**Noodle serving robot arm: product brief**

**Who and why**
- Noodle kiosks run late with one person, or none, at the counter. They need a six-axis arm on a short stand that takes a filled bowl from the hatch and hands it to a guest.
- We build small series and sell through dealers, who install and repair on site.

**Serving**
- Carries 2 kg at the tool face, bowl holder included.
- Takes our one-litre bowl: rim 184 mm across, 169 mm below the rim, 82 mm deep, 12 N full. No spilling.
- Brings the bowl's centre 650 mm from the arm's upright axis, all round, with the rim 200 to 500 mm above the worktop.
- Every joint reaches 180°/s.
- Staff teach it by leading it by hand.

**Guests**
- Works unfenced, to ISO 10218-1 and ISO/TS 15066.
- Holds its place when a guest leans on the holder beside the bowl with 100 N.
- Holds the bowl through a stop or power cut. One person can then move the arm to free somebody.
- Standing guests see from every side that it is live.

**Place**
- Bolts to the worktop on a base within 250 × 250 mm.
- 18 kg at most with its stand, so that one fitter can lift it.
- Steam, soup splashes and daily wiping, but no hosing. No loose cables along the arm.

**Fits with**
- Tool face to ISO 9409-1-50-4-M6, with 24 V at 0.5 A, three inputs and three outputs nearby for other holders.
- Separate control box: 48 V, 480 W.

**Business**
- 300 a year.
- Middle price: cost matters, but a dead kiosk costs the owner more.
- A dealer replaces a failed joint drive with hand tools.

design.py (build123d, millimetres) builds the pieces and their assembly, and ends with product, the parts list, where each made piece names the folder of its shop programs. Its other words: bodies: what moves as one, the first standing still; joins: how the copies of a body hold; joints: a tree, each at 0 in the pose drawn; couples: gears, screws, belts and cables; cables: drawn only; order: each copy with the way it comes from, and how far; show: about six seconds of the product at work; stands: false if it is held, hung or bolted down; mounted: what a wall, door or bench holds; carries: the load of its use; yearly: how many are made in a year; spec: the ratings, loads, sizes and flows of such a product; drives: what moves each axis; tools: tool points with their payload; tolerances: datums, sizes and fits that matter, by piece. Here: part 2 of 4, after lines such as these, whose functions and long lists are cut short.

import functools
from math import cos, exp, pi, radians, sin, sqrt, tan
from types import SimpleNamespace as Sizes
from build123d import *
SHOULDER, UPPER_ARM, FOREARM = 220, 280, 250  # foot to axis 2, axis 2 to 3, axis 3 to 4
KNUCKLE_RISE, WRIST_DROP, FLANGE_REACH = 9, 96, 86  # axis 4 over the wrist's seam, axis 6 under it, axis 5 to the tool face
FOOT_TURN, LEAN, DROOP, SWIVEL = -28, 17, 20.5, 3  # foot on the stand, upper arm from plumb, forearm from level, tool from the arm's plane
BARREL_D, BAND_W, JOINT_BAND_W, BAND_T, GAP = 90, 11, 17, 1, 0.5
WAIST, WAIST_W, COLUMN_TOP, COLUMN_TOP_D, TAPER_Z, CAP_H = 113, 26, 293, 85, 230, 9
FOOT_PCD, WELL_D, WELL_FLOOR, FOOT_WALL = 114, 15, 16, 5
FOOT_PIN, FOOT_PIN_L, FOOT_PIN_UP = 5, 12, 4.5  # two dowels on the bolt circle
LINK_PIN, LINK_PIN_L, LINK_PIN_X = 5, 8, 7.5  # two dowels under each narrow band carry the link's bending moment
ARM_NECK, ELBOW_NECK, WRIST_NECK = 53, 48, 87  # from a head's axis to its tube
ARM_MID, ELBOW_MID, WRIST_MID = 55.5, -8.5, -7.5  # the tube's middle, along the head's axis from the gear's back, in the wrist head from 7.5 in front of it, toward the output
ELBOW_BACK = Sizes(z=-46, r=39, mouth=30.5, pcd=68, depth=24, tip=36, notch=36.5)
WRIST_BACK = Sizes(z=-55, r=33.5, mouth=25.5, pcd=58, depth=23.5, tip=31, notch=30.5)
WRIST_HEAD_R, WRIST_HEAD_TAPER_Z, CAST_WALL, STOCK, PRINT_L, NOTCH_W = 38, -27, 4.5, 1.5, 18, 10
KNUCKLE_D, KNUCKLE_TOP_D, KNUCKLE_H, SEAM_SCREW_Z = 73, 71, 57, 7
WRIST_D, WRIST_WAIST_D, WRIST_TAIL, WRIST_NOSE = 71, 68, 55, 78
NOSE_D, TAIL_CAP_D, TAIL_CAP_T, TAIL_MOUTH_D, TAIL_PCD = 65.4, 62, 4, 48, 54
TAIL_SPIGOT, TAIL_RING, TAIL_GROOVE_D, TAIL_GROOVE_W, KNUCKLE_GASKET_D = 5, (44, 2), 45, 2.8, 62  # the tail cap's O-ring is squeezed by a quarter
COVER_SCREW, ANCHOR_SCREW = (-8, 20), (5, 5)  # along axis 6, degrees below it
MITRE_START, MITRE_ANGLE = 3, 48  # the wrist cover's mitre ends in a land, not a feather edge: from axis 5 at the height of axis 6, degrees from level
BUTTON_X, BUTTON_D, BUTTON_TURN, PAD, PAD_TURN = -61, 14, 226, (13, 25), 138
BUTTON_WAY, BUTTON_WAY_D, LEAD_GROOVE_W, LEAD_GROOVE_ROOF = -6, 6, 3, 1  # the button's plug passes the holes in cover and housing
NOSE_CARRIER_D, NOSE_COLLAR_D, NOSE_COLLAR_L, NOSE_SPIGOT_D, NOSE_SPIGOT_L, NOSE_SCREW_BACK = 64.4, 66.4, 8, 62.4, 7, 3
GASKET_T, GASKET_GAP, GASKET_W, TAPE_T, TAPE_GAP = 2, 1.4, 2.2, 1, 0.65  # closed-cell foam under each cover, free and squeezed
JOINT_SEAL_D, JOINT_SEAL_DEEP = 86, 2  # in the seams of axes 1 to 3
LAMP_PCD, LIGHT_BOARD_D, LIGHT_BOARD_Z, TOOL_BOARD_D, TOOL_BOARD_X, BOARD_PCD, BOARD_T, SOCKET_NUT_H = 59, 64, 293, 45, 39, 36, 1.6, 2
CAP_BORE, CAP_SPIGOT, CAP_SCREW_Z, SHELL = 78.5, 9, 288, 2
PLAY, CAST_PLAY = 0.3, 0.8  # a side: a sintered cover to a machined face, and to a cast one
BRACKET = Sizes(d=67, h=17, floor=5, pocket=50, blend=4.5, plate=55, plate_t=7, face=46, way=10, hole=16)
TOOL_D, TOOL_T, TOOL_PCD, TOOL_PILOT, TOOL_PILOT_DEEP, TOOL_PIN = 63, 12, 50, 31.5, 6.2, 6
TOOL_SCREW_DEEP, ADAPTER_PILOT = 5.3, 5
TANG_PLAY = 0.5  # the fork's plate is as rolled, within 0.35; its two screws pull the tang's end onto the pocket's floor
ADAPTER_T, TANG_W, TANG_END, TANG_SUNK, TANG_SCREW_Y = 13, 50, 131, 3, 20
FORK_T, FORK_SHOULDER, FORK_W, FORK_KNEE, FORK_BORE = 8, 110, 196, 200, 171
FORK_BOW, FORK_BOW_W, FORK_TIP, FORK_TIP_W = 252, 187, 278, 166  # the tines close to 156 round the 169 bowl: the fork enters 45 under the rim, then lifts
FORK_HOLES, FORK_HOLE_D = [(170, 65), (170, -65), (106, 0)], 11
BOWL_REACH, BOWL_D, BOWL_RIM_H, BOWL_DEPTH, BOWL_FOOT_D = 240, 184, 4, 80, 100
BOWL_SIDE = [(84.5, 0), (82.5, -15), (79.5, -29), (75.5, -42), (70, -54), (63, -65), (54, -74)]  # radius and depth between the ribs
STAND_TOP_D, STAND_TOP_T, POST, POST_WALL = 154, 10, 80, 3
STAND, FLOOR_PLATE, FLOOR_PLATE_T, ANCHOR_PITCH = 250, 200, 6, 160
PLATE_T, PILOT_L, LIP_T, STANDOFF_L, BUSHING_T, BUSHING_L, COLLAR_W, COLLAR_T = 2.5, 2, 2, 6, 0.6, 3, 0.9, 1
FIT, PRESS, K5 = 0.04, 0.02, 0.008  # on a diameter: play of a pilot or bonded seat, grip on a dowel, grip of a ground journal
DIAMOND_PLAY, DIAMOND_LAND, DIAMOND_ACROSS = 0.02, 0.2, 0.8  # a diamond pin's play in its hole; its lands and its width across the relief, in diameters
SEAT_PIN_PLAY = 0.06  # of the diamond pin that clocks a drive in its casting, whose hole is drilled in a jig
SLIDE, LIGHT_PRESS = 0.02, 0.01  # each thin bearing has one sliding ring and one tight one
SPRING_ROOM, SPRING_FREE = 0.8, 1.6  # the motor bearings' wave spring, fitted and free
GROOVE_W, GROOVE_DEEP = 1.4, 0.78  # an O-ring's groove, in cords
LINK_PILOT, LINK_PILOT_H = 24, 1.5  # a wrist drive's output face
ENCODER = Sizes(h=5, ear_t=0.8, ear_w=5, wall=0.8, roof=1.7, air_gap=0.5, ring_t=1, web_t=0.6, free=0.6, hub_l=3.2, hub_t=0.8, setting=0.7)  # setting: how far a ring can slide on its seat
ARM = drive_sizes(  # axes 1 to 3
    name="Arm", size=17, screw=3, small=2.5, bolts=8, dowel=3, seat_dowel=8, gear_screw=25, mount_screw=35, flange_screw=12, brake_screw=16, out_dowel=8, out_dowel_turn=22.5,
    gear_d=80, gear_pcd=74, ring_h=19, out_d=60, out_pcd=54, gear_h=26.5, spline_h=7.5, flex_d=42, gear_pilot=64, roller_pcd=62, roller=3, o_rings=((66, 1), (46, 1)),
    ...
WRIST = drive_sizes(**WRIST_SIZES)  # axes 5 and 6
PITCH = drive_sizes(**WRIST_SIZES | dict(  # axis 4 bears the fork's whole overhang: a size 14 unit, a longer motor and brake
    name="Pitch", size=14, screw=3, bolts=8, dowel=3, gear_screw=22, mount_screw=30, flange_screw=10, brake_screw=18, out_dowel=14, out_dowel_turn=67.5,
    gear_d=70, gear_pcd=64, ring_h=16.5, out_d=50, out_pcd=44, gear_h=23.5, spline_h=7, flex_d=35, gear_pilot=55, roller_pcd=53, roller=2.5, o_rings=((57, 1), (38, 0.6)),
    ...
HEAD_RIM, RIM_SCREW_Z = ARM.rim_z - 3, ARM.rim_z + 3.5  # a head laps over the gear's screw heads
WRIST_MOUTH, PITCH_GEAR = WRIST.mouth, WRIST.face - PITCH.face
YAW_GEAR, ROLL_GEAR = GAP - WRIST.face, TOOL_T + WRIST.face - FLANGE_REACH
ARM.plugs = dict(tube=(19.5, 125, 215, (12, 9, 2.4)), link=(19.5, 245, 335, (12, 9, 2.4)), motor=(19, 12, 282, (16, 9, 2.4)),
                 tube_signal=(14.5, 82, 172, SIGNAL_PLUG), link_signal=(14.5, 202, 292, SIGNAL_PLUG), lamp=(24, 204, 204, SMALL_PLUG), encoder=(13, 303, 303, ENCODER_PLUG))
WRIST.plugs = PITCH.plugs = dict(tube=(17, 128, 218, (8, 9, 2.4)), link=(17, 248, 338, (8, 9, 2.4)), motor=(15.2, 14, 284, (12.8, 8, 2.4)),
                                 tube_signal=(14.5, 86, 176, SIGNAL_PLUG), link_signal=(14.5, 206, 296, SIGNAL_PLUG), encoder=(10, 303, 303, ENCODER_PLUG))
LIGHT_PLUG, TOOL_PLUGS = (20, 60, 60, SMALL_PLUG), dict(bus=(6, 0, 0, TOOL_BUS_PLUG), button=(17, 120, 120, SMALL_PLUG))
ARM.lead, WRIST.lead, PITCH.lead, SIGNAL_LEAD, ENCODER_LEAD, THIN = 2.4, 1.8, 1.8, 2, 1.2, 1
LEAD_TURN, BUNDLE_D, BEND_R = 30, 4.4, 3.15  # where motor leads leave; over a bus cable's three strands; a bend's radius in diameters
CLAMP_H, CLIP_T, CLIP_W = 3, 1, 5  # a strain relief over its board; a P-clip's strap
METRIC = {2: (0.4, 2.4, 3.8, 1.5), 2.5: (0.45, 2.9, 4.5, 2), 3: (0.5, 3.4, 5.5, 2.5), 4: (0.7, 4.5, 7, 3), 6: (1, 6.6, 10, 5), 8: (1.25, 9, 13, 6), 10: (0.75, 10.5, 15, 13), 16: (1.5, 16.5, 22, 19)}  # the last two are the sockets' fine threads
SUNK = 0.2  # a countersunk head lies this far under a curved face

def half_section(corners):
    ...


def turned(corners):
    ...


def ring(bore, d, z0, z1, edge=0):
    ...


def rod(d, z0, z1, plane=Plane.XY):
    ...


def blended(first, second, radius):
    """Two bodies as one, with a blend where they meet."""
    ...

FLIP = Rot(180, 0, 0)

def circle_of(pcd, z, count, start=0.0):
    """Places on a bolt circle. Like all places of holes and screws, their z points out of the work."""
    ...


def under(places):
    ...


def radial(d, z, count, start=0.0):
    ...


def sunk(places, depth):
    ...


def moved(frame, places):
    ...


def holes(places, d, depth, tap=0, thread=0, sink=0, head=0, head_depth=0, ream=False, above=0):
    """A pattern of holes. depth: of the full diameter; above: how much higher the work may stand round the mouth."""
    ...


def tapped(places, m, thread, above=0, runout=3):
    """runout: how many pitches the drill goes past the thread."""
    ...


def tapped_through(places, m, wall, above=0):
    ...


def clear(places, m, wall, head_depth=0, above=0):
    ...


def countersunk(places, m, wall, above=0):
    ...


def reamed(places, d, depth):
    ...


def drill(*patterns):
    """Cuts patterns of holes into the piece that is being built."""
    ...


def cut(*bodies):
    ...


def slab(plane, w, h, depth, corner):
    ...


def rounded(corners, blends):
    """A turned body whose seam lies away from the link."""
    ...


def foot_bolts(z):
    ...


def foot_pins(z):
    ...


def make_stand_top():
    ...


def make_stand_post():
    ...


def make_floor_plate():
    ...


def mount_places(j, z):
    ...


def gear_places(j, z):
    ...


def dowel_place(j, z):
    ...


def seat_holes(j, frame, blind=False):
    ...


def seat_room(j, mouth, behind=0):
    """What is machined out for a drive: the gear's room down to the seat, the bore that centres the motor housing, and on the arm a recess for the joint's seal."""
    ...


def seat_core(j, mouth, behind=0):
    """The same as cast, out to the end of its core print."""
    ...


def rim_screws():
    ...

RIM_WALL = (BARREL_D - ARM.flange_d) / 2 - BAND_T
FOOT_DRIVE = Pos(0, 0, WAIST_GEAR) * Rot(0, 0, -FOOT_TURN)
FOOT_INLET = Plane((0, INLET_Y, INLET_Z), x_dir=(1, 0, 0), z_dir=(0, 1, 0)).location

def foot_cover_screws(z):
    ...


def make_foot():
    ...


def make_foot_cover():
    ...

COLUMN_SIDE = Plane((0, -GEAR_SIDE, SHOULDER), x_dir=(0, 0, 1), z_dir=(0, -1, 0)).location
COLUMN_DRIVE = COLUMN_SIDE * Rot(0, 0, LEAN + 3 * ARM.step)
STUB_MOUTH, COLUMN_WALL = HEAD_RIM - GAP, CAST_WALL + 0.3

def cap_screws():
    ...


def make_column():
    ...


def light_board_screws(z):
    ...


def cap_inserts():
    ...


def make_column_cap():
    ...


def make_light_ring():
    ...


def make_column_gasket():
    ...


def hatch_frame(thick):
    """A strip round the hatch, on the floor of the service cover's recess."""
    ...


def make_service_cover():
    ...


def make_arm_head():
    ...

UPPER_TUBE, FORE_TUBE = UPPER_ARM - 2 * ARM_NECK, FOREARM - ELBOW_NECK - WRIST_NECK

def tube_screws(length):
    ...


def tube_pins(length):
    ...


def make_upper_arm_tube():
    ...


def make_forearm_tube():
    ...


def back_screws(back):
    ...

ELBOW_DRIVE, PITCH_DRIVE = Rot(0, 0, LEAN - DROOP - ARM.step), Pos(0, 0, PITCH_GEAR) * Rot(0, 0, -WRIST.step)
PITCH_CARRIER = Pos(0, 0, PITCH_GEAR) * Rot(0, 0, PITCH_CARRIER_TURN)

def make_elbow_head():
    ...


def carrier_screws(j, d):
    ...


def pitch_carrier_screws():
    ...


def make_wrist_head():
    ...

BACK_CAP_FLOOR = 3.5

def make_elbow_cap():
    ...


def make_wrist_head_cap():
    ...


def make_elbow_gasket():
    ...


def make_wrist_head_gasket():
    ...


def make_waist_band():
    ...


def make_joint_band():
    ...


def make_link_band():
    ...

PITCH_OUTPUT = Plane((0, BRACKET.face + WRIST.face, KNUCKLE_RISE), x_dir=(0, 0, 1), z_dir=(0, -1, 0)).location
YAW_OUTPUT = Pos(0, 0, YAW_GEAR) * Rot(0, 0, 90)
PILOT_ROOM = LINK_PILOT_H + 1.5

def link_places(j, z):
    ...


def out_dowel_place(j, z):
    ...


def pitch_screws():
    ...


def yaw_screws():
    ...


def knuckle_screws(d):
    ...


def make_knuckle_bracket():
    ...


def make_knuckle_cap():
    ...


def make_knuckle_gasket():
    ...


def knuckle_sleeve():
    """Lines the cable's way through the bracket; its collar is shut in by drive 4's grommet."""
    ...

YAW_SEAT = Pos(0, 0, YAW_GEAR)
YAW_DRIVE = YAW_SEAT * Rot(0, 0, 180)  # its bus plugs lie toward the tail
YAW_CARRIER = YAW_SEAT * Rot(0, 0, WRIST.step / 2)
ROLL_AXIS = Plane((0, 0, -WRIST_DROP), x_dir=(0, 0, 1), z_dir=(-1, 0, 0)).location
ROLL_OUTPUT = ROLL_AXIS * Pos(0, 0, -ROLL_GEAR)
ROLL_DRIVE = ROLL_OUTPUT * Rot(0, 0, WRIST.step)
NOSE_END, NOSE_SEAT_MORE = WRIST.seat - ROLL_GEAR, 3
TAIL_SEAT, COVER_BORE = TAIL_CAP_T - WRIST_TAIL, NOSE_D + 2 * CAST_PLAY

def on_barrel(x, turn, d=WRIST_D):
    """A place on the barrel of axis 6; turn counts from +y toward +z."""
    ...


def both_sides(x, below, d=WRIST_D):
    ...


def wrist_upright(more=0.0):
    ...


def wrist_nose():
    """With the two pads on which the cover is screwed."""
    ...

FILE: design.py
@functools.cache
def wrist_skin():
    barrel = ROLL_AXIS * rounded([(0, -WRIST_TAIL), (WRIST_D / 2, -WRIST_TAIL), (WRIST_D / 2, WRIST_NOSE), (0, WRIST_NOSE)], {1: 4.5})
    tail = blended(wrist_upright(), barrel, 6) & Solid.make_box(2 * WRIST_TAIL, 100, 2 * WRIST_DROP, Plane((0, -50, -2 * WRIST_DROP)))
    return tail + (wrist_upright() & Solid.make_box(50, 100, 2 * WRIST_DROP, Plane((-50, -50, -2 * WRIST_DROP)))) + wrist_nose()


@functools.cache
def wrist_core():
    under_seat, r, nose = WRIST.seat - WRIST.seat_t, KNUCKLE_D / 2 - CAST_WALL, NOSE_D / 2 - CAST_WALL + 0.5
    barrel, bore, mouth = WRIST_D / 2 - CAST_WALL + 0.5, WRIST.housing_d / 2 - STOCK, TAIL_MOUTH_D / 2 - STOCK
    inner = NOSE_END - WRIST.seat_t - NOSE_SEAT_MORE
    with BuildPart() as part:
        add(YAW_DRIVE * turned([*seat_core(WRIST, WRIST_MOUTH), (r - 1.5, under_seat), (r, under_seat - 1.5), (r - 1, -45), (nose - 1, -WRIST_DROP - YAW_GEAR), (0, -WRIST_DROP - YAW_GEAR)]))
        add(ROLL_AXIS * Rot(0, 0, 180) * turned([(0, NOSE_END + PRINT_L + 1), (bore, NOSE_END + PRINT_L), (bore, inner), (nose - 1.5, inner), (nose, inner - 1.5), (nose, -10), (barrel, -16), (barrel, TAIL_SEAT + 6.5),
                                                 (barrel - 1.5, TAIL_SEAT + 5), (mouth, TAIL_SEAT + 5), (mouth, -WRIST_TAIL - PRINT_L), (0, -WRIST_TAIL - PRINT_L - 1)]))
    return part.part


def tail_screws(z):
    return moved(ROLL_AXIS, under(circle_of(TAIL_PCD, z, 3)))


def yaw_carrier_screws():
    return moved(YAW_CARRIER, carrier_screws(WRIST, KNUCKLE_D))


def nose_screws(d):
    """Between drive 6's mounting screws, under the wrist cover."""
    return radial(d, WRIST.seat - NOSE_SCREW_BACK, 3, -WRIST.step / 2)


def wrist_holes():
    wall = CAST_WALL - 0.5
    side = [clear(yaw_carrier_screws(), 3, (KNUCKLE_D - WRIST.room) / 2), tapped_through(both_sides(*COVER_SCREW, COVER_BORE), 3, wall + CAST_PLAY), clear(both_sides(*ANCHOR_SCREW), 3, wall + 3), holes([on_barrel(BUTTON_WAY, BUTTON_TURN, NOSE_D)], BUTTON_WAY_D, wall + 0.5)]
    side += [tapped_through(moved(ROLL_OUTPUT, nose_screws(NOSE_SPIGOT_D)), 2.5, (NOSE_SPIGOT_D - WRIST.housing_d) / 2)]
    return dict(yaw=seat_holes(WRIST, YAW_DRIVE), roll=seat_holes(WRIST, ROLL_DRIVE, blind=True), tail=[tapped_through(tail_screws(TAIL_SEAT), 2.5, 5)], side=side)


def make_wrist_housing():
    mouth, spigot_r, outside, shoulder_z = TAIL_MOUTH_D / 2, NOSE_SPIGOT_D / 2, WRIST_D / 2, WRIST.seat - NOSE_SPIGOT_L
    with BuildPart() as part:
        add(wrist_skin())
        cut(ROLL_OUTPUT * turned([(spigot_r, shoulder_z), (outside, shoulder_z), (outside, WRIST.seat), (spigot_r - 0.3, WRIST.seat), (spigot_r, WRIST.seat - 0.3)]))  # the seal carrier's spigot
        cut(wrist_core(), YAW_SEAT * turned(seat_room(WRIST, WRIST_MOUTH)), ROLL_DRIVE * turned(seat_room(WRIST, WRIST_MOUTH, NOSE_SEAT_MORE)[:3] + [(WRIST.gear_d / 2, WRIST.seat), (0, WRIST.seat + 1)]))
        cut(ROLL_AXIS * rod(TAIL_CAP_D, -WRIST_TAIL - 1, TAIL_SEAT), ROLL_AXIS * turned([(0, TAIL_SEAT), (mouth + 0.5, TAIL_SEAT), (mouth, TAIL_SEAT + 0.5), (mouth, TAIL_SEAT + 5.5), (0, TAIL_SEAT + 5.5)]))
        drill(*sum(wrist_holes().values(), []))
    return part.part


def pad_patch(play):
    with BuildPart() as part:
        add(on_barrel(BUTTON_X, PAD_TURN) * slab(Plane.XY.offset(-6), PAD[0] - play, PAD[1] - play, 7, 1))
        add(ROLL_AXIS * ring(WRIST_D - 1.6, WRIST_D + 0.2, 0, WRIST_NOSE), mode=Mode.INTERSECT)
    return part.part


BUTTON_SEAT = on_barrel(BUTTON_X, BUTTON_TURN) * Pos(0, 0, -2.2)


def make_wrist_cover():
    r, nose, carrier, front = WRIST_D / 2, COVER_BORE / 2, NOSE_CARRIER_D / 2 + PLAY, WRIST_NOSE + ROLL_GEAR
    seam, flange, step = ROLL_GEAR + CAST_PLAY, TOOL_D / 2 + GAP, WRIST.seat - NOSE_SPIGOT_L + NOSE_COLLAR_L + 1
    with BuildPart() as part:
        add(ROLL_OUTPUT * Rot(0, 0, 180) * turned([(nose, seam), (r, seam), (r, front, 0.8), (flange, front), (flange, WRIST.face), (carrier, WRIST.face), (carrier, step, 0.5), (nose, step)]))
        cut(wrist_upright(CAST_PLAY), pad_patch(0), BUTTON_SEAT * rod(BUTTON_D + 2 * GAP, 0, 4))
        split(bisect_by=Plane(Pos(-MITRE_START, 0, -WRIST_DROP) * Rot(0, MITRE_ANGLE, 0)), keep=Keep.BOTTOM)
        cut(BUTTON_SEAT * rod(BUTTON_WAY_D, -3, 0))  # the way of the button's plug
        cut(on_barrel(BUTTON_X / 2 + 1, BUTTON_TURN) * slab(Plane.XY.offset(-LEAD_GROOVE_ROOF), -BUTTON_X, LEAD_GROOVE_W, -4, 1))  # open at the rear, so that the cover slides over the lead
        drill(clear(both_sides(*COVER_SCREW), 3, 4))
    return part.part


def make_wrist_pad():
    return pad_patch(2 * PLAY)


def tool_board_screws(x):
    return moved(ROLL_AXIS, circle_of(BOARD_PCD, -x, 3, 60))


TAIL_RING_PLACE = ROLL_AXIS * Pos(0, 0, TAIL_SEAT + TAIL_SPIGOT / 2 - 0.2)


def make_tail_cap():
    with BuildPart() as part:
        add(ROLL_AXIS * ring(METRIC[10][1], TAIL_CAP_D - 2 * PLAY, -WRIST_TAIL, TAIL_SEAT, 0.4))
        add([place * rod(6, TOOL_BOARD_X + TAIL_SEAT - 1, 0) for place in tool_board_screws(TOOL_BOARD_X)])
        add(ROLL_AXIS * ring(TAIL_GROOVE_D - 2 * SHELL, TAIL_MOUTH_D - 2 * PLAY, TAIL_SEAT - 1, TAIL_SEAT + TAIL_SPIGOT, 0.3))
        cut(TAIL_RING_PLACE * ring(TAIL_GROOVE_D, TAIL_MOUTH_D, -TAIL_GROOVE_W / 2, TAIL_GROOVE_W / 2))
        drill(countersunk(tail_screws(-WRIST_TAIL), 2.5, TAIL_CAP_T), holes(tool_board_screws(TOOL_BOARD_X), 1.7, 7))
    return part.part


def seal_seat(j):
    floor = j.mouth - j.wiper_w
    return [(j.wiper_d / 2, j.mouth, 0.4), (j.wiper_d / 2, floor), (j.flange_d / 2 + GAP, floor)]


def carrier_section(j):
    r = (j.room - FIT) / 2
    return [(j.flange_d / 2 + GAP, j.rim_z), (r, j.rim_z, 0.5), (r, j.mouth, 0.3), *seal_seat(j)]


def carrier_holes(j):
    return [tapped_through(carrier_screws(j, j.room - FIT), 3, (j.room - j.flange_d) / 2 - GAP)]


def seal_carrier(j):
    with BuildPart() as part:
        revolve(half_section(carrier_section(j)), Axis.Z)
        drill(*carrier_holes(j))
    return part.part


def make_seal_carrier():
    return seal_carrier(WRIST)


def make_pitch_seal_carrier():
    return seal_carrier(PITCH)


def nose_carrier_section():
    """A sleeve that passes clear over gear 6. It is centred, stopped and screwed on the nose's spigot, and draws off to bare the drive's screws."""
    r, collar, bore, end = NOSE_CARRIER_D / 2, NOSE_COLLAR_D / 2, (NOSE_SPIGOT_D + FIT) / 2, WRIST.seat - NOSE_SPIGOT_L
    web = WRIST.mouth - WRIST.wiper_w - LIP_T
    return [(bore, end, 0.4), (collar, end, 0.3), (collar, end + NOSE_COLLAR_L, 0.3), (r, end + NOSE_COLLAR_L), (r, WRIST.mouth, 0.5), *seal_seat(WRIST), (WRIST.flange_d / 2 + GAP, web), (bore, web)]


def nose_carrier_holes():
    return [countersunk(nose_screws(NOSE_COLLAR_D), 2.5, (NOSE_COLLAR_D - NOSE_SPIGOT_D) / 2, SUNK)]


def make_nose_seal_carrier():
    with BuildPart() as part:
        revolve(half_section(nose_carrier_section()), Axis.Z)
        drill(*nose_carrier_holes())
    return part.part


# ================================================================ tool end, in the coordinates of drive 6
TOOL_FACE = WRIST.face + TOOL_T
ADAPTER_FACE = TOOL_FACE + ADAPTER_T


def tool_bolts(z):
    return circle_of(TOOL_PCD, z, 4, 45)


def tool_pin(z):
    return circle_of(TOOL_PCD, z, 1)


def tool_flange_section():
    pilot, floor = (LINK_PILOT + FIT) / 2, TOOL_FACE - TOOL_PILOT_DEEP
    return [(5, WRIST.face + PILOT_ROOM), (pilot, WRIST.face + PILOT_ROOM), (pilot, WRIST.face, 0.4), (TOOL_D / 2, WRIST.face, 0.4), (TOOL_D / 2, TOOL_FACE, 0.5), (TOOL_PILOT / 2, TOOL_FACE, 0.5), (TOOL_PILOT / 2, floor), (5, floor)]


def tool_flange_holes():
    face = [clear(link_places(WRIST, TOOL_FACE), 3, TOOL_T, TOOL_SCREW_DEEP), tapped_through(tool_bolts(TOOL_FACE), 6, TOOL_T), reamed(tool_pin(TOOL_FACE), TOOL_PIN, TOOL_T + 1)]
    return dict(face=face, back=[reamed(under(out_dowel_place(WRIST, WRIST.face)), WRIST.dowel, 4)], jig=[holes(radial(TOOL_D, TOOL_FACE - 4, 4, 45), 2, 1)])


def make_tool_flange():
    with BuildPart() as part:
        revolve(half_section(tool_flange_section()), Axis.Z)
        drill(*sum(tool_flange_holes().values(), []))
    return part.part


def adapter_section():
    pilot, end = (TOOL_PILOT - FIT) / 2, TOOL_FACE - ADAPTER_PILOT
    return [(0, end), (pilot, end, 0.5), (pilot, TOOL_FACE), (TOOL_D / 2, TOOL_FACE, 0.4), (TOOL_D / 2, ADAPTER_FACE, 0.6), (0, ADAPTER_FACE)]


def tang_screws():
    return under([Pos(0, side * TANG_SCREW_Y, TOOL_FACE) for side in (1, -1)])


def adapter_holes():
    return dict(face=[clear(tool_bolts(ADAPTER_FACE), 6, ADAPTER_T, 6.5)], back=[clear(tang_screws(), 4, ADAPTER_T - TANG_SUNK, 4.5), reamed(under(tool_pin(TOOL_FACE)), TOOL_PIN - PRESS, 7.5)])


TANG_POCKET = (FORK_T + TANG_PLAY, TANG_W + 7, 3.2)


def make_adapter():
    with BuildPart() as part:
        revolve(half_section(adapter_section()), Axis.Z)
        cut(slab(Plane.XY.offset(ADAPTER_FACE - TANG_SUNK), *TANG_POCKET[:2], TANG_SUNK, TANG_POCKET[2]))
        drill(*sum(adapter_holes().values(), []))
    return part.part


FORK_ROOT = FLANGE_REACH + ADAPTER_T - TANG_SUNK


def fork_outline():
    """Seen from above, x measured from axis 5 toward the bowl."""
    half = [(FORK_ROOT, TANG_W / 2), (TANG_END, TANG_W / 2), (TANG_END, FORK_SHOULDER / 2), (FORK_KNEE, FORK_W / 2), (FORK_BOW, FORK_BOW_W / 2), (FORK_TIP, FORK_TIP_W / 2), (FORK_TIP, FORK_BORE / 4)]
    with BuildSketch() as sketch:
        Polygon(*[(x, -y) for x, y in half], *half[::-1], align=None)
        with Locations((BOWL_REACH, 0)):
            Circle(FORK_BORE / 2, mode=Mode.SUBTRACT)
        fillet(sketch.vertices().filter_by(lambda v: abs(v.X - FORK_KNEE) < 0.01), 20)
        fillet(sketch.vertices().filter_by(lambda v: abs(v.X - FORK_BOW) < 0.01), 100)
        fillet(sketch.vertices().filter_by(lambda v: abs(v.X - FORK_TIP) < 0.01 or abs(v.X - TANG_END) < 0.01), 2)
        with Locations(*FORK_HOLES):
            Circle(FORK_HOLE_D / 2, mode=Mode.SUBTRACT)
    return sketch.sketch


def fork_holes():
    return [tapped([Plane((FORK_ROOT, side * TANG_SCREW_Y, FORK_T / 2), z_dir=(-1, 0, 0)).location for side in (1, -1)], 4, 13)]


def make_fork():
    with BuildPart() as part:
        extrude(fork_outline(), FORK_T, dir=(0, 0, 1))
        drill(*fork_holes())
    return part.part


def make_bowl():
    def side(wall):
        for (r0, z0), (r1, z1) in zip(BOWL_SIDE, BOWL_SIDE[1:]):
            SagittaArc((r0 - wall, z0), (r1 - wall, z1), 2 if z0 else 0.2)

    wall, rim, (lip, _), (foot, floor) = 1.5, BOWL_D / 2, BOWL_SIDE[0], BOWL_SIDE[-1]
    with BuildPart() as part:
        with BuildSketch(Plane.XZ):
            with BuildLine():
                side(0)
                side(wall)
                Line((lip, 0), (rim, 0))
                ThreePointArc((rim, 0), ((rim + lip - wall) / 2, BOWL_RIM_H), (lip - wall, 0))
                Polyline((foot, floor), (BOWL_FOOT_D / 2 + 1, floor - 2), (BOWL_FOOT_D / 2, -BOWL_DEPTH - 2), (BOWL_FOOT_D / 2 - 2, -BOWL_DEPTH - 2), (BOWL_FOOT_D / 2 - 2, floor - 2), (0, floor - 2), (0, floor - 0.8), (foot - 3, floor - 0.8), (foot - wall, floor))
            make_face()
        revolve(axis=Axis.Z)
        add([place * Pos(3, 0, 0) * rod(15, -8, 4) for place in radial(BOWL_FOOT_D, -BOWL_DEPTH - 2, 3, 12)], mode=Mode.SUBTRACT)  # notches in the foot ring
    return part.part


# ================================================================ the drives' own pieces
def brake_places(j, z):
    return under(circle_of(j.brake_pcd, z, 3))


def standoff_places(j, z):
    return under(circle_of(j.brake_pcd, z, 3, 60))


def lead_place(j, z):
    return under(circle_of(2 * j.lead_r, z, 1, LEAD_TURN))


def motor_housing_section(j):
    body, bore, seat = (j.housing_d - FIT) / 2, j.stator_d / 2, (j.rear[1] + SLIDE) / 2
    return [(seat - 1, -j.housing_l, 0.3), (body - 0.3, -j.housing_l, 0.5), (body - 0.3, j.seat - j.seat_t - 1), (body, j.seat - j.seat_t), (body, j.seat), (j.gear_d / 2, j.seat, 0.3), (j.gear_d / 2, -PLATE_T, 0.3),
            (bore, -PLATE_T, 0.5), (bore, j.wall_z + 1), (bore - 1.5, j.wall_z + 1), (bore - 1.5, j.wall_z), (seat, j.wall_z, 0.3), (seat, j.wall_z - j.rear[2]), (seat - 1, j.wall_z - j.rear[2])]


def motor_housing_holes(j):
    wall = j.housing_l + j.wall_z
    return dict(front=[clear(mount_places(j, -PLATE_T), j.screw, j.flange_t), tapped_through(gear_places(j, -PLATE_T), j.screw, j.flange_t), reamed(dowel_place(j, -PLATE_T), j.dowel, j.flange_t + 1)],
                back=[tapped_through(brake_places(j, -j.housing_l), j.small, wall), holes(lead_place(j, -j.housing_l), j.lead_hole, wall + 1.5)])


def motor_housing(j):
    with BuildPart() as part:
        revolve(half_section(motor_housing_section(j)), Axis.Z)
        drill(*sum(motor_housing_holes(j).values(), []))
    return part.part


def bearing_plate_section(j):
    seat, top, pilot, gear = (j.front[1] + SLIDE) / 2, j.seal_z + j.seal_w, (j.stator_d - FIT) / 2, (j.gear_pilot - FIT) / 2
    boss, seal, lip = j.flex_d / 2 - 0.7, j.front[1] / 2, j.seal_z - LIP_T + SPRING_ROOM
    return [(seat, j.bearing_z, 0.3), (pilot, j.bearing_z, 0.4), (pilot, -PLATE_T), (j.gear_d / 2, -PLATE_T, 0.3), (j.gear_d / 2, 0, 0.3), (gear, 0), (gear, 1.2, 0.3), (boss, 1.2), (boss, top, 0.3),
            (seal, top, 0.3), (seal, j.seal_z), (seal - 1, j.seal_z), (seal - 1, lip), (seat, lip)]


def bearing_plate_holes(j):
    return [clear(mount_places(j, 0) + gear_places(j, 0), j.screw, PLATE_T)]


def bearing_plate(j):
    with BuildPart() as part:
        revolve(half_section(bearing_plate_section(j)), Axis.Z)
        drill(*bearing_plate_holes(j))
    return part.part


def motor_shaft_section(j):
    bore, wave, journal, rotor, rear, end = j.shaft_bore / 2, (j.wave_bore + j.wave_grip) / 2, (j.front[0] + K5) / 2, (j.rotor_bore - FIT) / 2, (j.rear[0] + K5) / 2, (j.ring_bore - FIT) / 2
    nose, brake, ring_seat = j.nose, j.wall_z - j.rear[2] - GAP, j.code_z + ENCODER.ring_t + ENCODER.free + ENCODER.hub_l + ENCODER.setting
    return [(bore, j.shaft_end), (end, j.shaft_end, 0.3), (end, ring_seat), (rear - 0.1, ring_seat, 0.2), (rear - 0.1, brake - 0.5), (rear, brake), (rear, j.wall_z), (rotor, j.wall_z, 0.2), (rotor, j.stator_z),
            (journal + 0.9, j.stator_z), (journal + 0.9, j.bearing_z), (journal, j.bearing_z), (journal, j.hub_z, 0.4), (wave, j.hub_z), (wave, nose, 0.4), (bore, nose)]


def motor_shaft(j):
    with BuildPart() as part:
        revolve(half_section(motor_shaft_section(j)), Axis.Z)
        with Locations(*[(0, side * (j.flats / 2 + 2), -j.housing_l) for side in (1, -1)]):  # flats that drive the brake disc
            Box(j.rear[0], 4, j.brake_l + 5, align=(Align.CENTER, Align.CENTER, Align.MAX), mode=Mode.SUBTRACT)
    return part.part


def output_flange_section(j):
    r, pilot, bore = j.flange_d / 2, (j.out_d + FIT) / 2, j.inner[0] / 2
    face = [(bore, j.face, 0.3)] if j is ARM else [(LINK_PILOT / 2, j.face), (LINK_PILOT / 2, j.face + LINK_PILOT_H, 0.4), (bore, j.face + LINK_PILOT_H, 0.3)]
    recess = [(bore, j.gear_h + COLLAR_T, 0.3), (bore + COLLAR_W + GAP, j.gear_h + COLLAR_T), (bore + COLLAR_W + GAP, j.gear_h)]  # takes the cable tube's collar
    return [*recess, (pilot, j.gear_h), (pilot, j.rim_z, 0.4), (r, j.rim_z, 0.3), (r, j.face, 0.6), *face]


def flange_screw_z(j):
    return j.face - j.head_depth


def output_flange_holes(j):
    face = [clear(circle_of(j.out_pcd, j.face, j.bolts), j.screw, j.web_t, j.head_depth), reamed(out_dowel_place(j, j.face), j.dowel, j.web_t + 1)]
    if j is ARM:  # the key's way to the mounting screws, and the threads for the next link's rim
        return dict(face=face, jig=[holes(mount_places(j, j.face), 6, j.face - j.rim_z + 0.5), tapped(sunk(rim_screws(), RIM_WALL), 3, 6.5)])
    return dict(face=[*face, tapped_through(link_places(j, j.face), 3, j.web_t)], jig=[])


def output_flange(j):
    with BuildPart() as part:
        revolve(half_section(output_flange_section(j)), Axis.Z)
        drill(*sum(output_flange_holes(j).values(), []))
    return part.part

def tube_top(j):
    return j.face + (0 if j is ARM else LINK_PILOT_H)


def cable_tube_section(j):
    bore, r, seat, top = j.tube_bore / 2, j.tube_d / 2, (j.inner[0] - SLIDE) / 2, tube_top(j)
    ring_seat, stop = j.tube_end + ENCODER.hub_l + ENCODER.setting, j.gear_h + COLLAR_T
    return [(bore, j.tube_end), (r - 0.2, j.tube_end), (r - 0.2, ring_seat), (r, ring_seat), (r, j.inner_z), (seat, j.inner_z, 0.3), (seat, j.gear_h),
            (seat + COLLAR_W, j.gear_h), (seat + COLLAR_W, stop), (seat, stop), (seat, top, 0.3), (bore + BUSHING_T, top), (bore + BUSHING_T, top - BUSHING_L), (bore, top - BUSHING_L)]


def cable_tube(j):
    return turned(cable_tube_section(j))


def round_board_outline(d, hole, pcd, start, screw_hole):
    with BuildSketch() as sketch:
        Circle(d / 2)
        if hole:
            Circle(hole / 2, mode=Mode.SUBTRACT)
        with PolarLocations(pcd / 2, 3, start):
            Circle(screw_hole / 2, mode=Mode.SUBTRACT)
    return sketch.sketch


def lead_notch(j):
    """Middle and radius of the notch in a drive board's rim that passes the motor, brake and encoder leads."""
    return (j.board_d / 2 - 1, -LEAD_TURN), j.board_d / 2 - 1 - j.lead_r + 3


def drive_board(j):
    (r, turn), radius = lead_notch(j)
    with BuildPart() as part:
        extrude(round_board_outline(j.board_d, j.board_hole, j.brake_pcd, 60, j.small + 0.2), BOARD_T)
        cut(Rot(0, 0, turn) * Pos(r, 0) * rod(2 * radius, -1, 3))
    return part.part


def make_light_board():
    with BuildPart() as part:
        extrude(round_board_outline(LIGHT_BOARD_D, 0, BOARD_PCD, 30, 2.5), BOARD_T)
    return part.part


def make_tool_board():
    with BuildPart() as part:
        extrude(round_board_outline(TOOL_BOARD_D, 0, BOARD_PCD, 60, 2.5), BOARD_T)
    return part.part


def make_arm_motor_housing():
    return motor_housing(ARM)


def make_wrist_motor_housing():
    return motor_housing(WRIST)


def make_pitch_motor_housing():
    return motor_housing(PITCH)


def make_arm_bearing_plate():
    return bearing_plate(ARM)


def make_wrist_bearing_plate():
    return bearing_plate(WRIST)


def make_pitch_bearing_plate():
    return bearing_plate(PITCH)


def make_arm_motor_shaft():
    return motor_shaft(ARM)


def make_wrist_motor_shaft():
    return motor_shaft(WRIST)


def make_pitch_motor_shaft():
    return motor_shaft(PITCH)


def make_arm_output_flange():
    return output_flange(ARM)


def make_wrist_output_flange():
    return output_flange(WRIST)


def make_pitch_output_flange():
    return output_flange(PITCH)


def make_arm_cable_tube():
    return cable_tube(ARM)


def make_wrist_cable_tube():
    return cable_tube(WRIST)


def make_pitch_cable_tube():
    return cable_tube(PITCH)


def make_arm_drive_board():
    return drive_board(ARM)


def make_wrist_drive_board():
    return drive_board(WRIST)


# ================================================================ bought parts
def o_ring_groove(bore, cord, z, way):
    """Its corners, from the axis outward, in a face at z."""
    inner, outer = ((bore + cord + side * GROOVE_W * cord) / 2 for side in (-1, 1))
    floor = z + way * GROOVE_DEEP * cord
    return [(inner, z), (inner, floor), (outer, floor), (outer, z)]


def flexspline(j):  # the gear is drawn without teeth, and with its bolt circles drilled to order
    r, pilot = j.flex_d / 2, j.gear_pilot / 2
    with BuildPart() as part:
        revolve(half_section([(pilot, 0), *o_ring_groove(*j.o_rings[0], 0, 1), (j.gear_d / 2, 0), (j.gear_d / 2, 2.4), (r + 0.5, 2.4), (r + 0.5, j.wave_top), (r, j.wave_top), (r, 1.9), (pilot, 1.9)]), Axis.Z)
        drill(clear(mount_places(j, 2.4) + gear_places(j, 2.4), j.screw, 2.4))
    return part.part


def roller_track(j):
    r, z = j.roller_pcd / 2, (2.4 + j.ring_h) / 2
    return r, z, j.roller


def roller_outer_ring(j):
    r, z, size = roller_track(j)
    with BuildPart() as part:
        revolve(half_section([(r + 0.3, 2.4), (j.gear_d / 2, 2.4), (j.gear_d / 2, j.ring_h, 0.3), (r + 0.3, j.ring_h), (r + 0.3, z + size - 0.3), (r + size, z), (r + 0.3, z - size + 0.3)]), Axis.Z)
        drill(clear(mount_places(j, j.ring_h) + gear_places(j, j.ring_h), j.screw, j.ring_h))
    return part.part


def roller_inner_ring(j):
    """With its crossed rollers, drawn as one ring."""
    r, z, size = roller_track(j)
    top = j.gear_h - j.spline_h
    return turned([(j.flex_d / 2 + 1.5, 3), (r - 0.3, 3), (r - 0.3, z - size + 0.35), (r, z - size + 0.05), (r + size - 0.05, z), (r, z + size - 0.05), (r - 0.3, z + size - 0.35), (r - 0.3, top), (j.flex_d / 2 + 1.5, top)])


def circular_spline(j):
    low = j.gear_h - j.spline_h
    with BuildPart() as part:
        revolve(half_section([(j.flex_d / 2 + 0.55, low), (j.out_d / 2, low), (j.out_d / 2, j.gear_h, 0.5), *o_ring_groove(*j.o_rings[1], j.gear_h, -1)[::-1], (j.flex_d / 2 + 0.55, j.gear_h)]), Axis.Z)
        drill(holes(circle_of(j.out_pcd, j.gear_h, j.bolts), j.screw, j.spline_h), reamed(out_dowel_place(j, j.gear_h), j.dowel, j.spline_h))
    return part.part


def wave_generator(j):
    """The cam with its thin ball bearing, bored to order for the shaft and the tube's bearing."""
    bore, hub, seat, low = j.wave_bore / 2, j.front[0] / 2 + 1, (j.inner[1] - LIGHT_PRESS) / 2, j.gear_h - j.spline_h
    return turned([(bore, j.hub_z, 0.4), (hub, j.hub_z), (hub, low), (j.flex_d / 2 - 0.05, low, 0.4), (j.flex_d / 2 - 0.05, j.wave_top), (seat, j.wave_top, 0.3), (seat, j.inner_z), (seat - 0.9, j.inner_z), (seat - 0.9, j.nose), (bore, j.nose)])


def stator(j):
    r, bore, top, low = (j.stator_d - FIT) / 2, j.stator_bore / 2, j.stator_z, j.stator_z - j.stator_l
    return turned([(bore + 1, low), (r, low, 0.4), (r, top - 2.5), (r - 1.5, top - 2.5), (r - 1.5, top, 1), (bore + 1, top), (bore + 1, top - 2.5), (bore, top - 2.5), (bore, low + 2.5), (bore + 1, low + 2.5)])


def rotor(j):
    return ring(j.rotor_bore, j.stator_bore - 1, j.stator_z - j.stator_l + 1.5, j.stator_z, 0.2)


def brake(j):
    """Friction plate, armature, springs and coil body."""
    bore, top, slot = j.rear[0] / 2 + 0.8, -j.housing_l, j.disc_d / 2 + 0.3
    with BuildPart() as part:
        revolve(half_section([(bore, top), (bore, top - 1.2), (slot, top - 1.2), (slot, top - 3), (bore, top - 3), (bore, top - j.brake_l), (j.brake_d / 2, top - j.brake_l), (j.brake_d / 2, top)]), Axis.Z)
        drill(clear(brake_places(j, top - j.brake_l), j.small, j.brake_l), holes(standoff_places(j, top - j.brake_l), j.small, 4.5))
    return part.part


def brake_disc(j):
    with BuildPart() as part:
        with BuildSketch(Plane.XY.offset(-j.housing_l - 2.95)):
            Circle(j.rear[0] / 2)
            Rectangle(j.disc_d, j.flats + FIT, mode=Mode.INTERSECT)
        hub = extrude(amount=1.7, mode=Mode.PRIVATE)
        add(rod(j.disc_d, -j.housing_l - 2.95, -j.housing_l - 1.25))
        cut(hub)
    return part.part


def motor_encoder_ring(j):
    """The outer target of the dual encoder: a dished ring whose hub reaches into the brake's bore."""
    e = ENCODER
    bore, inner, outer, floor = j.ring_bore / 2, j.output_ring / 2 + GAP, j.encoder_d / 2 - e.wall - GAP, j.code_z + e.ring_t + e.free
    return turned([(bore, floor), (inner, floor), (inner, j.code_z), (outer, j.code_z), (outer, floor + e.web_t), (bore + e.hub_t, floor + e.web_t), (bore + e.hub_t, floor + e.hub_l), (bore, floor + e.hub_l)])


def output_encoder_ring(j):
    """The inner target, flush with the outer one."""
    e = ENCODER
    bore, r = (j.tube_d - 0.4 + FIT) / 2, j.output_ring / 2
    return turned([(bore, j.tube_end), (bore + e.hub_t, j.tube_end), (bore + e.hub_t, j.code_z), (r, j.code_z), (r, j.code_z + e.ring_t), (bore, j.code_z + e.ring_t, 0.3)])


def encoder_reader(j):
    """The cup over both targets, with their coils and electronics in its roof. Its three ears lie under the standoffs."""
    e, r = ENCODER, j.encoder_d / 2
    hole, roof = j.tube_d / 2 + e.hub_t + PLAY, j.tube_end + e.roof
    with BuildPart() as part:
        with BuildSketch(Plane.XY.offset(j.back)):
            with PolarLocations(j.brake_pcd / 2 - e.ear_w / 2, 3, 60):
                SlotCenterToCenter(e.ear_w, e.ear_w)
            Circle(r - e.wall / 2, mode=Mode.SUBTRACT)
            with PolarLocations(j.brake_pcd / 2, 3, 60):
                Circle(j.small / 2 + 0.1, mode=Mode.SUBTRACT)
        extrude(amount=e.ear_t)
        revolve(half_section([(hole, j.tube_end), (r, j.tube_end, 0.3), (r, j.brake_z), (r - e.wall, j.brake_z), (r - e.wall, roof), (hole, roof)]), Axis.Z)
    return part.part


def grommet(j):
    """Flush with the tube's bore, so that the plugs pass."""
    r, seat = j.tube_bore / 2, j.tube_bore / 2 + BUSHING_T
    return turned([(r, -BUSHING_L), (seat, -BUSHING_L), (seat, 0), (seat + 0.7, 0), (seat + 0.7, 1, 0.3), (r, 1, 0.4)])


def strain_relief(j):
    """A slit grommet in the board's middle; a tie draws its collar shut on the bus cable, and is drawn as one with it"""
    bore, hole, collar = BUNDLE_D / 2, j.board_hole / 2, BUNDLE_D / 2 + 1.3
    return turned([(bore, -BOARD_T - 0.7), (hole + 0.4, -BOARD_T - 0.7, 0.3), (hole + 0.4, -BOARD_T), (hole, -BOARD_T), (hole, 0), (hole + 0.8, 0), (hole + 0.8, 0.8), (collar, 0.8), (collar, CLAMP_H), (bore, CLAMP_H, 0.6)])


def lead_grommet():
    """Slit through to both cores, it is laid round the lead once the plug has passed the hole."""
    r = BUTTON_WAY_D / 2
    with BuildPart() as part:
        revolve(half_section([(r - 0.5, -0.8), (r, -0.8), (r, -3.8, 0.3), (0, -3.8), (0, -2.4), (THIN + 0.2, -2.4)]), Axis.Z)
        with BuildSketch():
            SlotCenterToCenter(THIN + 0.2, THIN + 0.1)
            Rectangle(0.05, BUTTON_WAY_D, align=(Align.CENTER, Align.MIN))
        extrude(amount=-4, mode=Mode.SUBTRACT)
    return part.part


def joint_seal():
    """A face seal whose lip runs on the rim of the next link."""
    r, bore, floor = JOINT_SEAL_D / 2, ARM.gear_d / 2 + 0.6, -JOINT_SEAL_DEEP
    return turned([(bore, floor), (r, floor), (r, floor + 1), (bore + 1, floor + 1), (r, GAP - 0.3), (r - 0.3, GAP), (r - 0.6, GAP), (bore, floor + 1.3)])


def wave_spring(j):
    """One open turn, as fitted."""
    w, r, steps = 1.3, j.front[1] / 2 - 0.75, 12 * j.waves
    lift = lambda turn: j.strip / 2 + (SPRING_ROOM - j.strip) * (1 - cos(radians(j.waves * turn))) / 2
    return Solid.make_loft([Rot(0, 0, turn) * Pos(r, 0, lift(turn)) * (Plane.XZ * Wire.make_rect(w, j.strip)) for turn in (360 * k / steps for k in range(1, steps))])


def bearing_rings(bore, d, width):
    """Inner ring, and outer ring with the balls and shields."""
    r, split, mid = d / 2, (bore + (d - bore) * 0.32) / 2, width / 2
    track = lambda play: [(split + play, mid - 0.6), (split + play - 0.3, mid), (split + play, mid + 0.6)]
    inner = turned([(bore / 2, 0, 0.15), (split, 0, 0.15), *track(0), (split, width, 0.15), (bore / 2, width, 0.15)])
    return inner, turned([(split + 0.03, 0.3), (r - 1.1, 0.3), (r - 1.1, 0), (r, 0, 0.15), (r, width, 0.15), (r - 1.1, width), (r - 1.1, width - 0.3), (split + 0.03, width - 0.3), *track(0.03)[::-1]])


def lip_seal(bore, d, width):
    r, shaft = d / 2, bore / 2
    return turned([(shaft + 0.6, width), (shaft, 1), (shaft + 0.5, 0.4), (shaft + 1.4, width - 1), (r - 1, width - 1), (r - 1, 0), (r, 0), (r, width)])


def output_seal(j):
    return lip_seal(j.flange_d, j.wiper_d, j.wiper_w)


def o_ring(bore, cord):
    return Solid.make_torus((bore + cord) / 2, cord / 2)


def hexagon(flats, z0, z1):
    with BuildPart() as part:
        with BuildSketch(Plane.XY.offset(z0)):
            RegularPolygon(flats / 2, 6, major_radius=False)
        extrude(amount=z1 - z0)
    return part.part


def standoff(j):
    return hexagon(j.small + 1.5, 0, STANDOFF_L) + rod(j.small, -4, 0) - rod(j.small, 1, STANDOFF_L)


def shank(m, length):
    return [(0, -length), (m / 2, -length, 0.12 * m)]


def cap_screw(m, length):
    head, key = METRIC[m][2:]
    return turned([*shank(m, length), (m / 2, 0), (head / 2, 0), (head / 2, m, 0.1 * m), (0, m)]) - hexagon(key, 0.45 * m, m)


def countersunk_screw(m, length):
    return turned([*shank(m, length), (m / 2, -0.62 * m), (1.12 * m, 0), (0, 0)]) - hexagon(2 if m == 3 else 1.5, -0.44 * m, 0)


def button_screw(length):
    with BuildPart() as part:
        with BuildSketch(Plane.XZ):
            with BuildLine():
                Polyline((1.15, 1.65), (0, 1.65), (0, -length), (1.15, -length), (1.5, 0.35 - length), (1.5, 0), (2.85, 0), (2.85, 0.25))
                RadiusArc((2.85, 0.25), (1.15, 1.65), -3)
            make_face()
        revolve(axis=Axis.Z)
        cut(hexagon(2, 0.66, 2))
    return part.part


def tapping_screw():
    return turned([(0, -6.5), (1.1, -6.5, 0.5), (1.1, 0), (2, 0), (2, 1.6, 0.6), (0, 1.6)]) - Pos(0, 0, 1.6) * (Box(2, 0.5, 1.6) + Box(0.5, 2, 1.6))


def dowel(d, length):
    return turned([(0, 0), (d / 2, 0, 0.1 * d), (d / 2, length, 0.1 * d), (0, length)])


def diamond_pin(d, length, head, play=DIAMOND_PLAY):
    """A dowel whose lower end bears on two lands only, at +y and -y: it clocks, and leaves the centring to a pilot."""
    r, land, tip = (d - play) / 2, DIAMOND_LAND * d / 2, DIAMOND_ACROSS * d / 2
    with BuildPart() as part:
        revolve(half_section([(0, 0), (r, 0, 0.1 * d), (r, head), (d / 2, head), (d / 2, length, 0.1 * d), (0, length)]), Axis.Z)
        with BuildSketch():
            Circle(d)
            Polygon((tip, 0), (land, d / 2), (-land, d / 2), (-tip, 0), (-land, -d / 2), (land, -d / 2), align=None, mode=Mode.SUBTRACT)
        extrude(amount=head, mode=Mode.SUBTRACT)
    return part.part


def plug(w, length, h):
    """A board socket with its keyed, latched plug in it."""
    with BuildPart() as part:
        Box(w, length, h, align=(Align.CENTER, Align.CENTER, Align.MIN))
        with Locations((0, -length / 2, h)):
            Box(w, length * 0.7, h * 0.25, mode=Mode.SUBTRACT)
        with Locations((0, -length * 0.25, h * 0.875)):
            Box(w / 3, length * 0.4, h * 0.125, align=(Align.CENTER, Align.CENTER, Align.MIN))
    return part.part


CLIP_TURN = 300  # the board screw that holds the P-clip
CLIP_OUT = ARM.plugs["link"][0] - ARM.brake_pcd / 2 * cos(radians(CLIP_TURN - ARM.plugs["link"][1]))
CLIP_Z = BUNDLE_D / 2 + CLIP_T


def cable_clip():
    """A P-clip, as its screw draws it shut; the cable runs along y."""
    with BuildPart() as part:
        with BuildSketch(Plane.XZ):
            with Locations((-CLIP_W / 2, 0)):
                Rectangle(CLIP_OUT + CLIP_W / 2, CLIP_T, align=Align.MIN)
            with Locations((CLIP_OUT, CLIP_Z)):
                Circle(CLIP_Z - 0.1)
                Circle(BUNDLE_D / 2 + 0.05, mode=Mode.SUBTRACT)
        extrude(amount=CLIP_W / 2, both=True)
        cut(rod(ARM.small + 0.2, 0, CLIP_T))
    return part.part


def make_supply_socket():
    """Two power and four signal pins."""
    pins = [place * rod(d, 0, 6) for k, place in enumerate(circle_of(6, 6, 6)) for d in [1 if k % 3 else 2]]
    return hexagon(19, 0, 4) + rod(16, -8, 0) + rod(12, 4, 15) - rod(9.5, 6, 15) + pins


def make_tool_socket():
    length = WRIST_TAIL - TOOL_BOARD_X
    return rod(10, -length, SOCKET_NUT_H) + rod(13, -TAIL_CAP_T - 2, -TAIL_CAP_T) - ring(5.5, 8, -5, SOCKET_NUT_H)


def make_tool_socket_nut():
    return hexagon(METRIC[10][3], 0, SOCKET_NUT_H) - rod(10, 0, SOCKET_NUT_H)


def make_tool_socket_cap():
    return turned([(0, 0), (3, 0), (3, -4), (4, -4, 0.3), (4, 0), (5.5, 0), (5.5, 2, 0.5), (0, 2)]) - Pos(0, 0, 2) * Box(12, 1.2, 2)


def make_guide_button():
    return turned([(0, 0), (BUTTON_D / 2, 0), (BUTTON_D / 2, 1.6, 0.4), (4.8, 1.6), (4.8, 0.9), (4.2, 0.9), (4.2, 1.5, 0.3), (0, 1.5)])


ANCHOR_DEEP = (WRIST_D - NOSE_D) / 2 + CAST_WALL - 0.5


def make_cable_anchor():  # its tie round the slack of the wrist's cables is left out
    inside = NOSE_D / 2 - CAST_WALL + 0.5
    block = Pos(0, 0, -3) * Box(8, 7, 6) & Pos(0, 0, -inside) * rod(2 * inside, -5, 5, Plane.YZ)
    return block - rod(3, -6, 0) - Pos(0, 2.5, -3.5) * Box(8, 0.9, 2.6)


# ================================================================ where things stand
ON_STAND = Pos(0, 0, STAND)
FOOT = ON_STAND * Rot(0, 0, FOOT_TURN)
UPPER = ON_STAND * COLUMN_SIDE * Rot(0, 0, LEAN)
UPPER_END = UPPER * Pos(UPPER_ARM, 0, 0) * Rot(0, 0, 180)
FORE = UPPER * Pos(UPPER_ARM, 0, 0) * Rot(0, 0, 90 + DROOP - LEAN)
FORE_END = FORE * Pos(FOREARM, 0, ELBOW_MID - WRIST_MID) * Rot(0, 0, 180)
KNUCKLE = FORE_END * Rot(0, 0, 90 - DROOP) * PITCH_OUTPUT.inverse()
HAND = KNUCKLE * Rot(0, 0, SWIVEL)
TOOL, TAIL = HAND * ROLL_OUTPUT, HAND * ROLL_AXIS * Pos(0, 0, -WRIST_TAIL) * FLIP
FORK = HAND * Pos(0, 0, -WRIST_DROP - FORK_T / 2) * Rot(0, 0, 180)
UPPER_BAR, FORE_BAR = UPPER * Pos(ARM_NECK, 0, ARM_MID), FORE * Pos(ELBOW_NECK, 0, ELBOW_MID)
LIGHT_BOARD, TOOL_BOARD = ON_STAND * Pos(0, 0, LIGHT_BOARD_Z), HAND * ROLL_AXIS * Pos(0, 0, -TOOL_BOARD_X)


def drive(axis, j, fixed, carrier, output, driven):
    """fixed, output: where its two sides stand; carrier, driven: their bodies; top: the face of its board that bears the plugs."""
    return Sizes(axis=axis, j=j, fixed=fixed, carrier=carrier, output=output, driven=driven, top=fixed * Pos(0, 0, j.board_z - BOARD_T) * FLIP)


DRIVES = base, shoulder, elbow, pitch, yaw, roll = [
    drive("base", ARM, FOOT * FOOT_DRIVE, "frame", FOOT * FOOT_DRIVE, "column"),
    drive("shoulder", ARM, ON_STAND * COLUMN_DRIVE, "column", ON_STAND * COLUMN_DRIVE, "upper arm"),
    drive("elbow", ARM, FORE * ELBOW_DRIVE, "forearm", FORE * ELBOW_DRIVE, "upper arm"),
    drive("wrist pitch", PITCH, FORE_END * PITCH_DRIVE, "forearm", KNUCKLE * PITCH_OUTPUT * Pos(0, 0, PITCH_GEAR), "knuckle"),
    drive("wrist yaw", WRIST, HAND * YAW_DRIVE, "wrist", KNUCKLE * YAW_OUTPUT, "knuckle"),
    drive("tool roll", WRIST, HAND * ROLL_DRIVE, "wrist", TOOL, "tool"),
]
RIMS = moved(base.fixed, sunk(rim_screws(), SUNK)) + moved(UPPER, sunk(rim_screws(), SUNK)) + moved(UPPER_END, sunk(rim_screws(), SUNK))
LINK_SCREWS = sunk(moved(UPPER_BAR, tube_screws(UPPER_TUBE)) + moved(FORE_BAR, tube_screws(FORE_TUBE)), SUNK)
LINK_PINS = sunk(moved(UPPER_BAR, tube_pins(UPPER_TUBE)) + moved(FORE_BAR, tube_pins(FORE_TUBE)), LINK_PIN_L)
LINK_BANDS = [UPPER_BAR, UPPER_BAR * Pos(UPPER_TUBE - BAND_W, 0, 0), FORE_BAR, FORE_BAR * Pos(FORE_TUBE - BAND_W, 0, 0)]
CARRIER_SCREWS, COVER_SCREWS = moved(HAND, yaw_carrier_screws()), moved(HAND, both_sides(*COVER_SCREW))
SHELL_SCREWS = moved(KNUCKLE, knuckle_screws(KNUCKLE_D)) + moved(FORE_END, pitch_carrier_screws())
ANCHOR_SCREWS, NOSE_SCREWS = moved(HAND, both_sides(*ANCHOR_SCREW)), moved(TOOL, sunk(nose_screws(NOSE_COLLAR_D), SUNK))
CAP_SCREWS = moved(ON_STAND, sunk(cap_screws(), SUNK))
BACK_SCREWS = sunk(moved(FORE, back_screws(ELBOW_BACK)) + moved(FORE_END, back_screws(WRIST_BACK)), -BACK_CAP_FLOOR)


def plug_place(plug_sizes):
    r, angle, way, _ = plug_sizes
    return Rot(0, 0, angle) * Pos(r, 0, 0) * Rot(0, 0, way - angle + 90)


LIGHT_PLUG_PLACE = LIGHT_BOARD * plug_place(LIGHT_PLUG) * FLIP
TOOL_PLUG_PLACES = {name: TOOL_BOARD * Pos(0, 0, BOARD_T) * plug_place(sizes) for name, sizes in TOOL_PLUGS.items()}


def fixed(j, part, *places):
    """Copies of a part on the fixed side, or the rotor, of each drive of one size."""
    return [d.fixed * place * part for d in DRIVES if d.j is j for place in places or [Pos()]]


def output(j, part, *places):
    return [d.output * place * part for d in DRIVES if d.j is j for place in places or [Pos()]]


def wrists(side, part, places=lambda j: []):
    """Copies of a part that drives 4 to 6 share."""
    return [copy for j in (PITCH, WRIST) for copy in side(j, part, *places(j))]


def on_boards(drives, *names):
    part = plug(*drives[0].j.plugs[names[0]][3])
    return [d.top * plug_place(d.j.plugs[name]) * part for d in drives for name in names]


def board_screws(d):
    places = moved(d.top, circle_of(d.j.brake_pcd, 0, 3, 60))
    return [*places[:2], places[2] * Pos(0, 0, CLIP_T * (d is shoulder))]


CLIP = shoulder.top * circle_of(ARM.brake_pcd, 0, 1, CLIP_TURN)[0] * Rot(0, 0, ARM.plugs["link"][1] - CLIP_TURN)
JOINT_SEALS = [FOOT * Pos(0, 0, WAIST - GAP), ON_STAND * COLUMN_SIDE * Pos(0, 0, STUB_MOUTH), FORE * Pos(0, 0, STUB_MOUTH)]


def each(part, places):
    return [place * part for place in places]


def up(z):
    return Pos(0, 0, z)


def out_dowel_z(j):
    return j.gear_h - (j.out_dowel if j is ARM else j.out_dowel - j.web_t) / 2


def output_dowel(j):
    """Set in the flange's H7 hole with retaining compound, so that it can neither turn nor creep out. Its diamond end stands in the gear, with the relief toward the axis."""
    return diamond_pin(j.dowel, j.out_dowel, j.gear_h - out_dowel_z(j))


def seat_dowel(j):
    """Set in the motor housing's H7 hole with retaining compound, like the output's pin. Its diamond end stands in the casting, with the relief toward the axis."""
    return diamond_pin(j.dowel, j.seat_dowel, j.seat_dowel / 2, SEAT_PIN_PLAY)


def rear_ring_place(j):
    return up(GROOVE_DEEP * j.o_rings[0][1] / 2)


def front_ring_place(j):
    return up(j.gear_h - GROOVE_DEEP * j.o_rings[1][1] / 2)


if __name__ == "__main__":
    assembly = Compound(children=[
        Pos() * make_floor_plate(),  # Floor plate-1
        up(FLOOR_PLATE_T) * make_stand_post(),  # Stand post-1
        up(STAND - STAND_TOP_T) * make_stand_top(),  # Stand top-1
        *each(dowel(FOOT_PIN, FOOT_PIN_L), moved(FOOT, foot_pins(FOOT_PIN_UP - FOOT_PIN_L))),  # Foot pin
        FOOT * make_foot(),  # Foot-1
        *each(cap_screw(8, 25), moved(FOOT, foot_bolts(WELL_FLOOR))),  # Foot bolt
        FOOT * up(GAP) * make_foot_cover(),  # Foot cover-1
        *each(countersunk_screw(3, 6), moved(FOOT, sunk(foot_cover_screws(GAP), SUNK))),  # Foot cover screw
        FOOT * FOOT_INLET * make_supply_socket(),  # Supply socket-1
        ON_STAND * make_column(),  # Column-1
        ON_STAND * up(WAIST) * make_waist_band(),  # Waist band-1
        *each(joint_seal(), JOINT_SEALS),  # Joint seal
        ON_STAND * up(COLUMN_TOP) * make_column_gasket(),  # Column gasket-1
        ON_STAND * make_column_cap(),  # Column cap-1
        *each(ring(3, 4, -4, 0), moved(ON_STAND, cap_inserts())),  # Cap insert
        *each(countersunk_screw(3, 8), CAP_SCREWS),  # Cap screw
        ON_STAND * make_light_ring(),  # Light ring-1
        LIGHT_BOARD * make_light_board(),  # Light board-1
        LIGHT_PLUG_PLACE * plug(*LIGHT_PLUG[3]),  # Light board plug-1
        *each(tapping_screw(), moved(ON_STAND, light_board_screws(LIGHT_BOARD_Z)) + moved(HAND, tool_board_screws(TOOL_BOARD_X - BOARD_T))),  # Board screw
        ON_STAND * make_service_cover(),  # Service cover-1
        ON_STAND * hatch_frame(TAPE_T),  # Hatch seal-1
        *each(make_arm_head(), [UPPER, UPPER_END]),  # Arm head
        *each(countersunk_screw(3, 8), RIMS),  # Rim screw
        *each(make_joint_band(), [UPPER * up(HEAD_RIM), UPPER_END * up(HEAD_RIM)]),  # Joint band
        UPPER_BAR * make_upper_arm_tube(),  # Upper arm tube-1
        FORE * make_elbow_head(),  # Elbow head-1
        FORE * make_elbow_cap(),  # Elbow cap-1
        FORE * up(ELBOW_BACK.z) * FLIP * make_elbow_gasket(),  # Elbow gasket-1
        FORE_BAR * make_forearm_tube(),  # Forearm tube-1
        *each(countersunk_screw(3, 6), LINK_SCREWS),  # Link screw
        *each(dowel(LINK_PIN, LINK_PIN_L), LINK_PINS),  # Link pin
        *each(make_link_band(), LINK_BANDS),  # Link band
        FORE_END * make_wrist_head(),  # Wrist head-1
        FORE_END * make_wrist_head_cap(),  # Wrist head cap-1
        FORE_END * up(WRIST_BACK.z) * FLIP * make_wrist_head_gasket(),  # Wrist head gasket-1
        *each(cap_screw(2.5, 8), BACK_SCREWS),  # Back cap screw
        FORE_END * PITCH_CARRIER * make_pitch_seal_carrier(),  # Pitch seal carrier-1
        *fixed(PITCH, output_seal(PITCH), up(PITCH.mouth - PITCH.wiper_w)),  # Pitch output seal
        HAND * YAW_CARRIER * make_seal_carrier(),  # Seal carrier-1
        *each(button_screw(10), CARRIER_SCREWS),  # Carrier screw
        TOOL * make_nose_seal_carrier(),  # Nose seal carrier-1
        *each(countersunk_screw(2.5, 6), NOSE_SCREWS),  # Nose screw
        *fixed(WRIST, output_seal(WRIST), up(WRIST.mouth - WRIST.wiper_w)),  # Output seal
        KNUCKLE * make_knuckle_bracket(),  # Knuckle bracket-1
        *each(countersunk_screw(3, 12), moved(KNUCKLE, sunk(pitch_screws(), SUNK))),  # Pitch screw
        *each(cap_screw(3, 10), moved(KNUCKLE, yaw_screws())),  # Yaw screw
        KNUCKLE * make_knuckle_cap(),  # Knuckle cap-1
        KNUCKLE * up(GAP + BRACKET.h) * make_knuckle_gasket(),  # Knuckle gasket-1
        KNUCKLE * PITCH_OUTPUT * knuckle_sleeve(),  # Knuckle sleeve-1
        *each(button_screw(8), SHELL_SCREWS),  # Shell screw
        HAND * make_wrist_housing(),  # Wrist housing-1
        *each(make_cable_anchor(), sunk(ANCHOR_SCREWS, ANCHOR_DEEP)),  # Cable anchor
        *each(button_screw(12), ANCHOR_SCREWS),  # Anchor screw
        HAND * make_wrist_cover(),  # Wrist cover-1
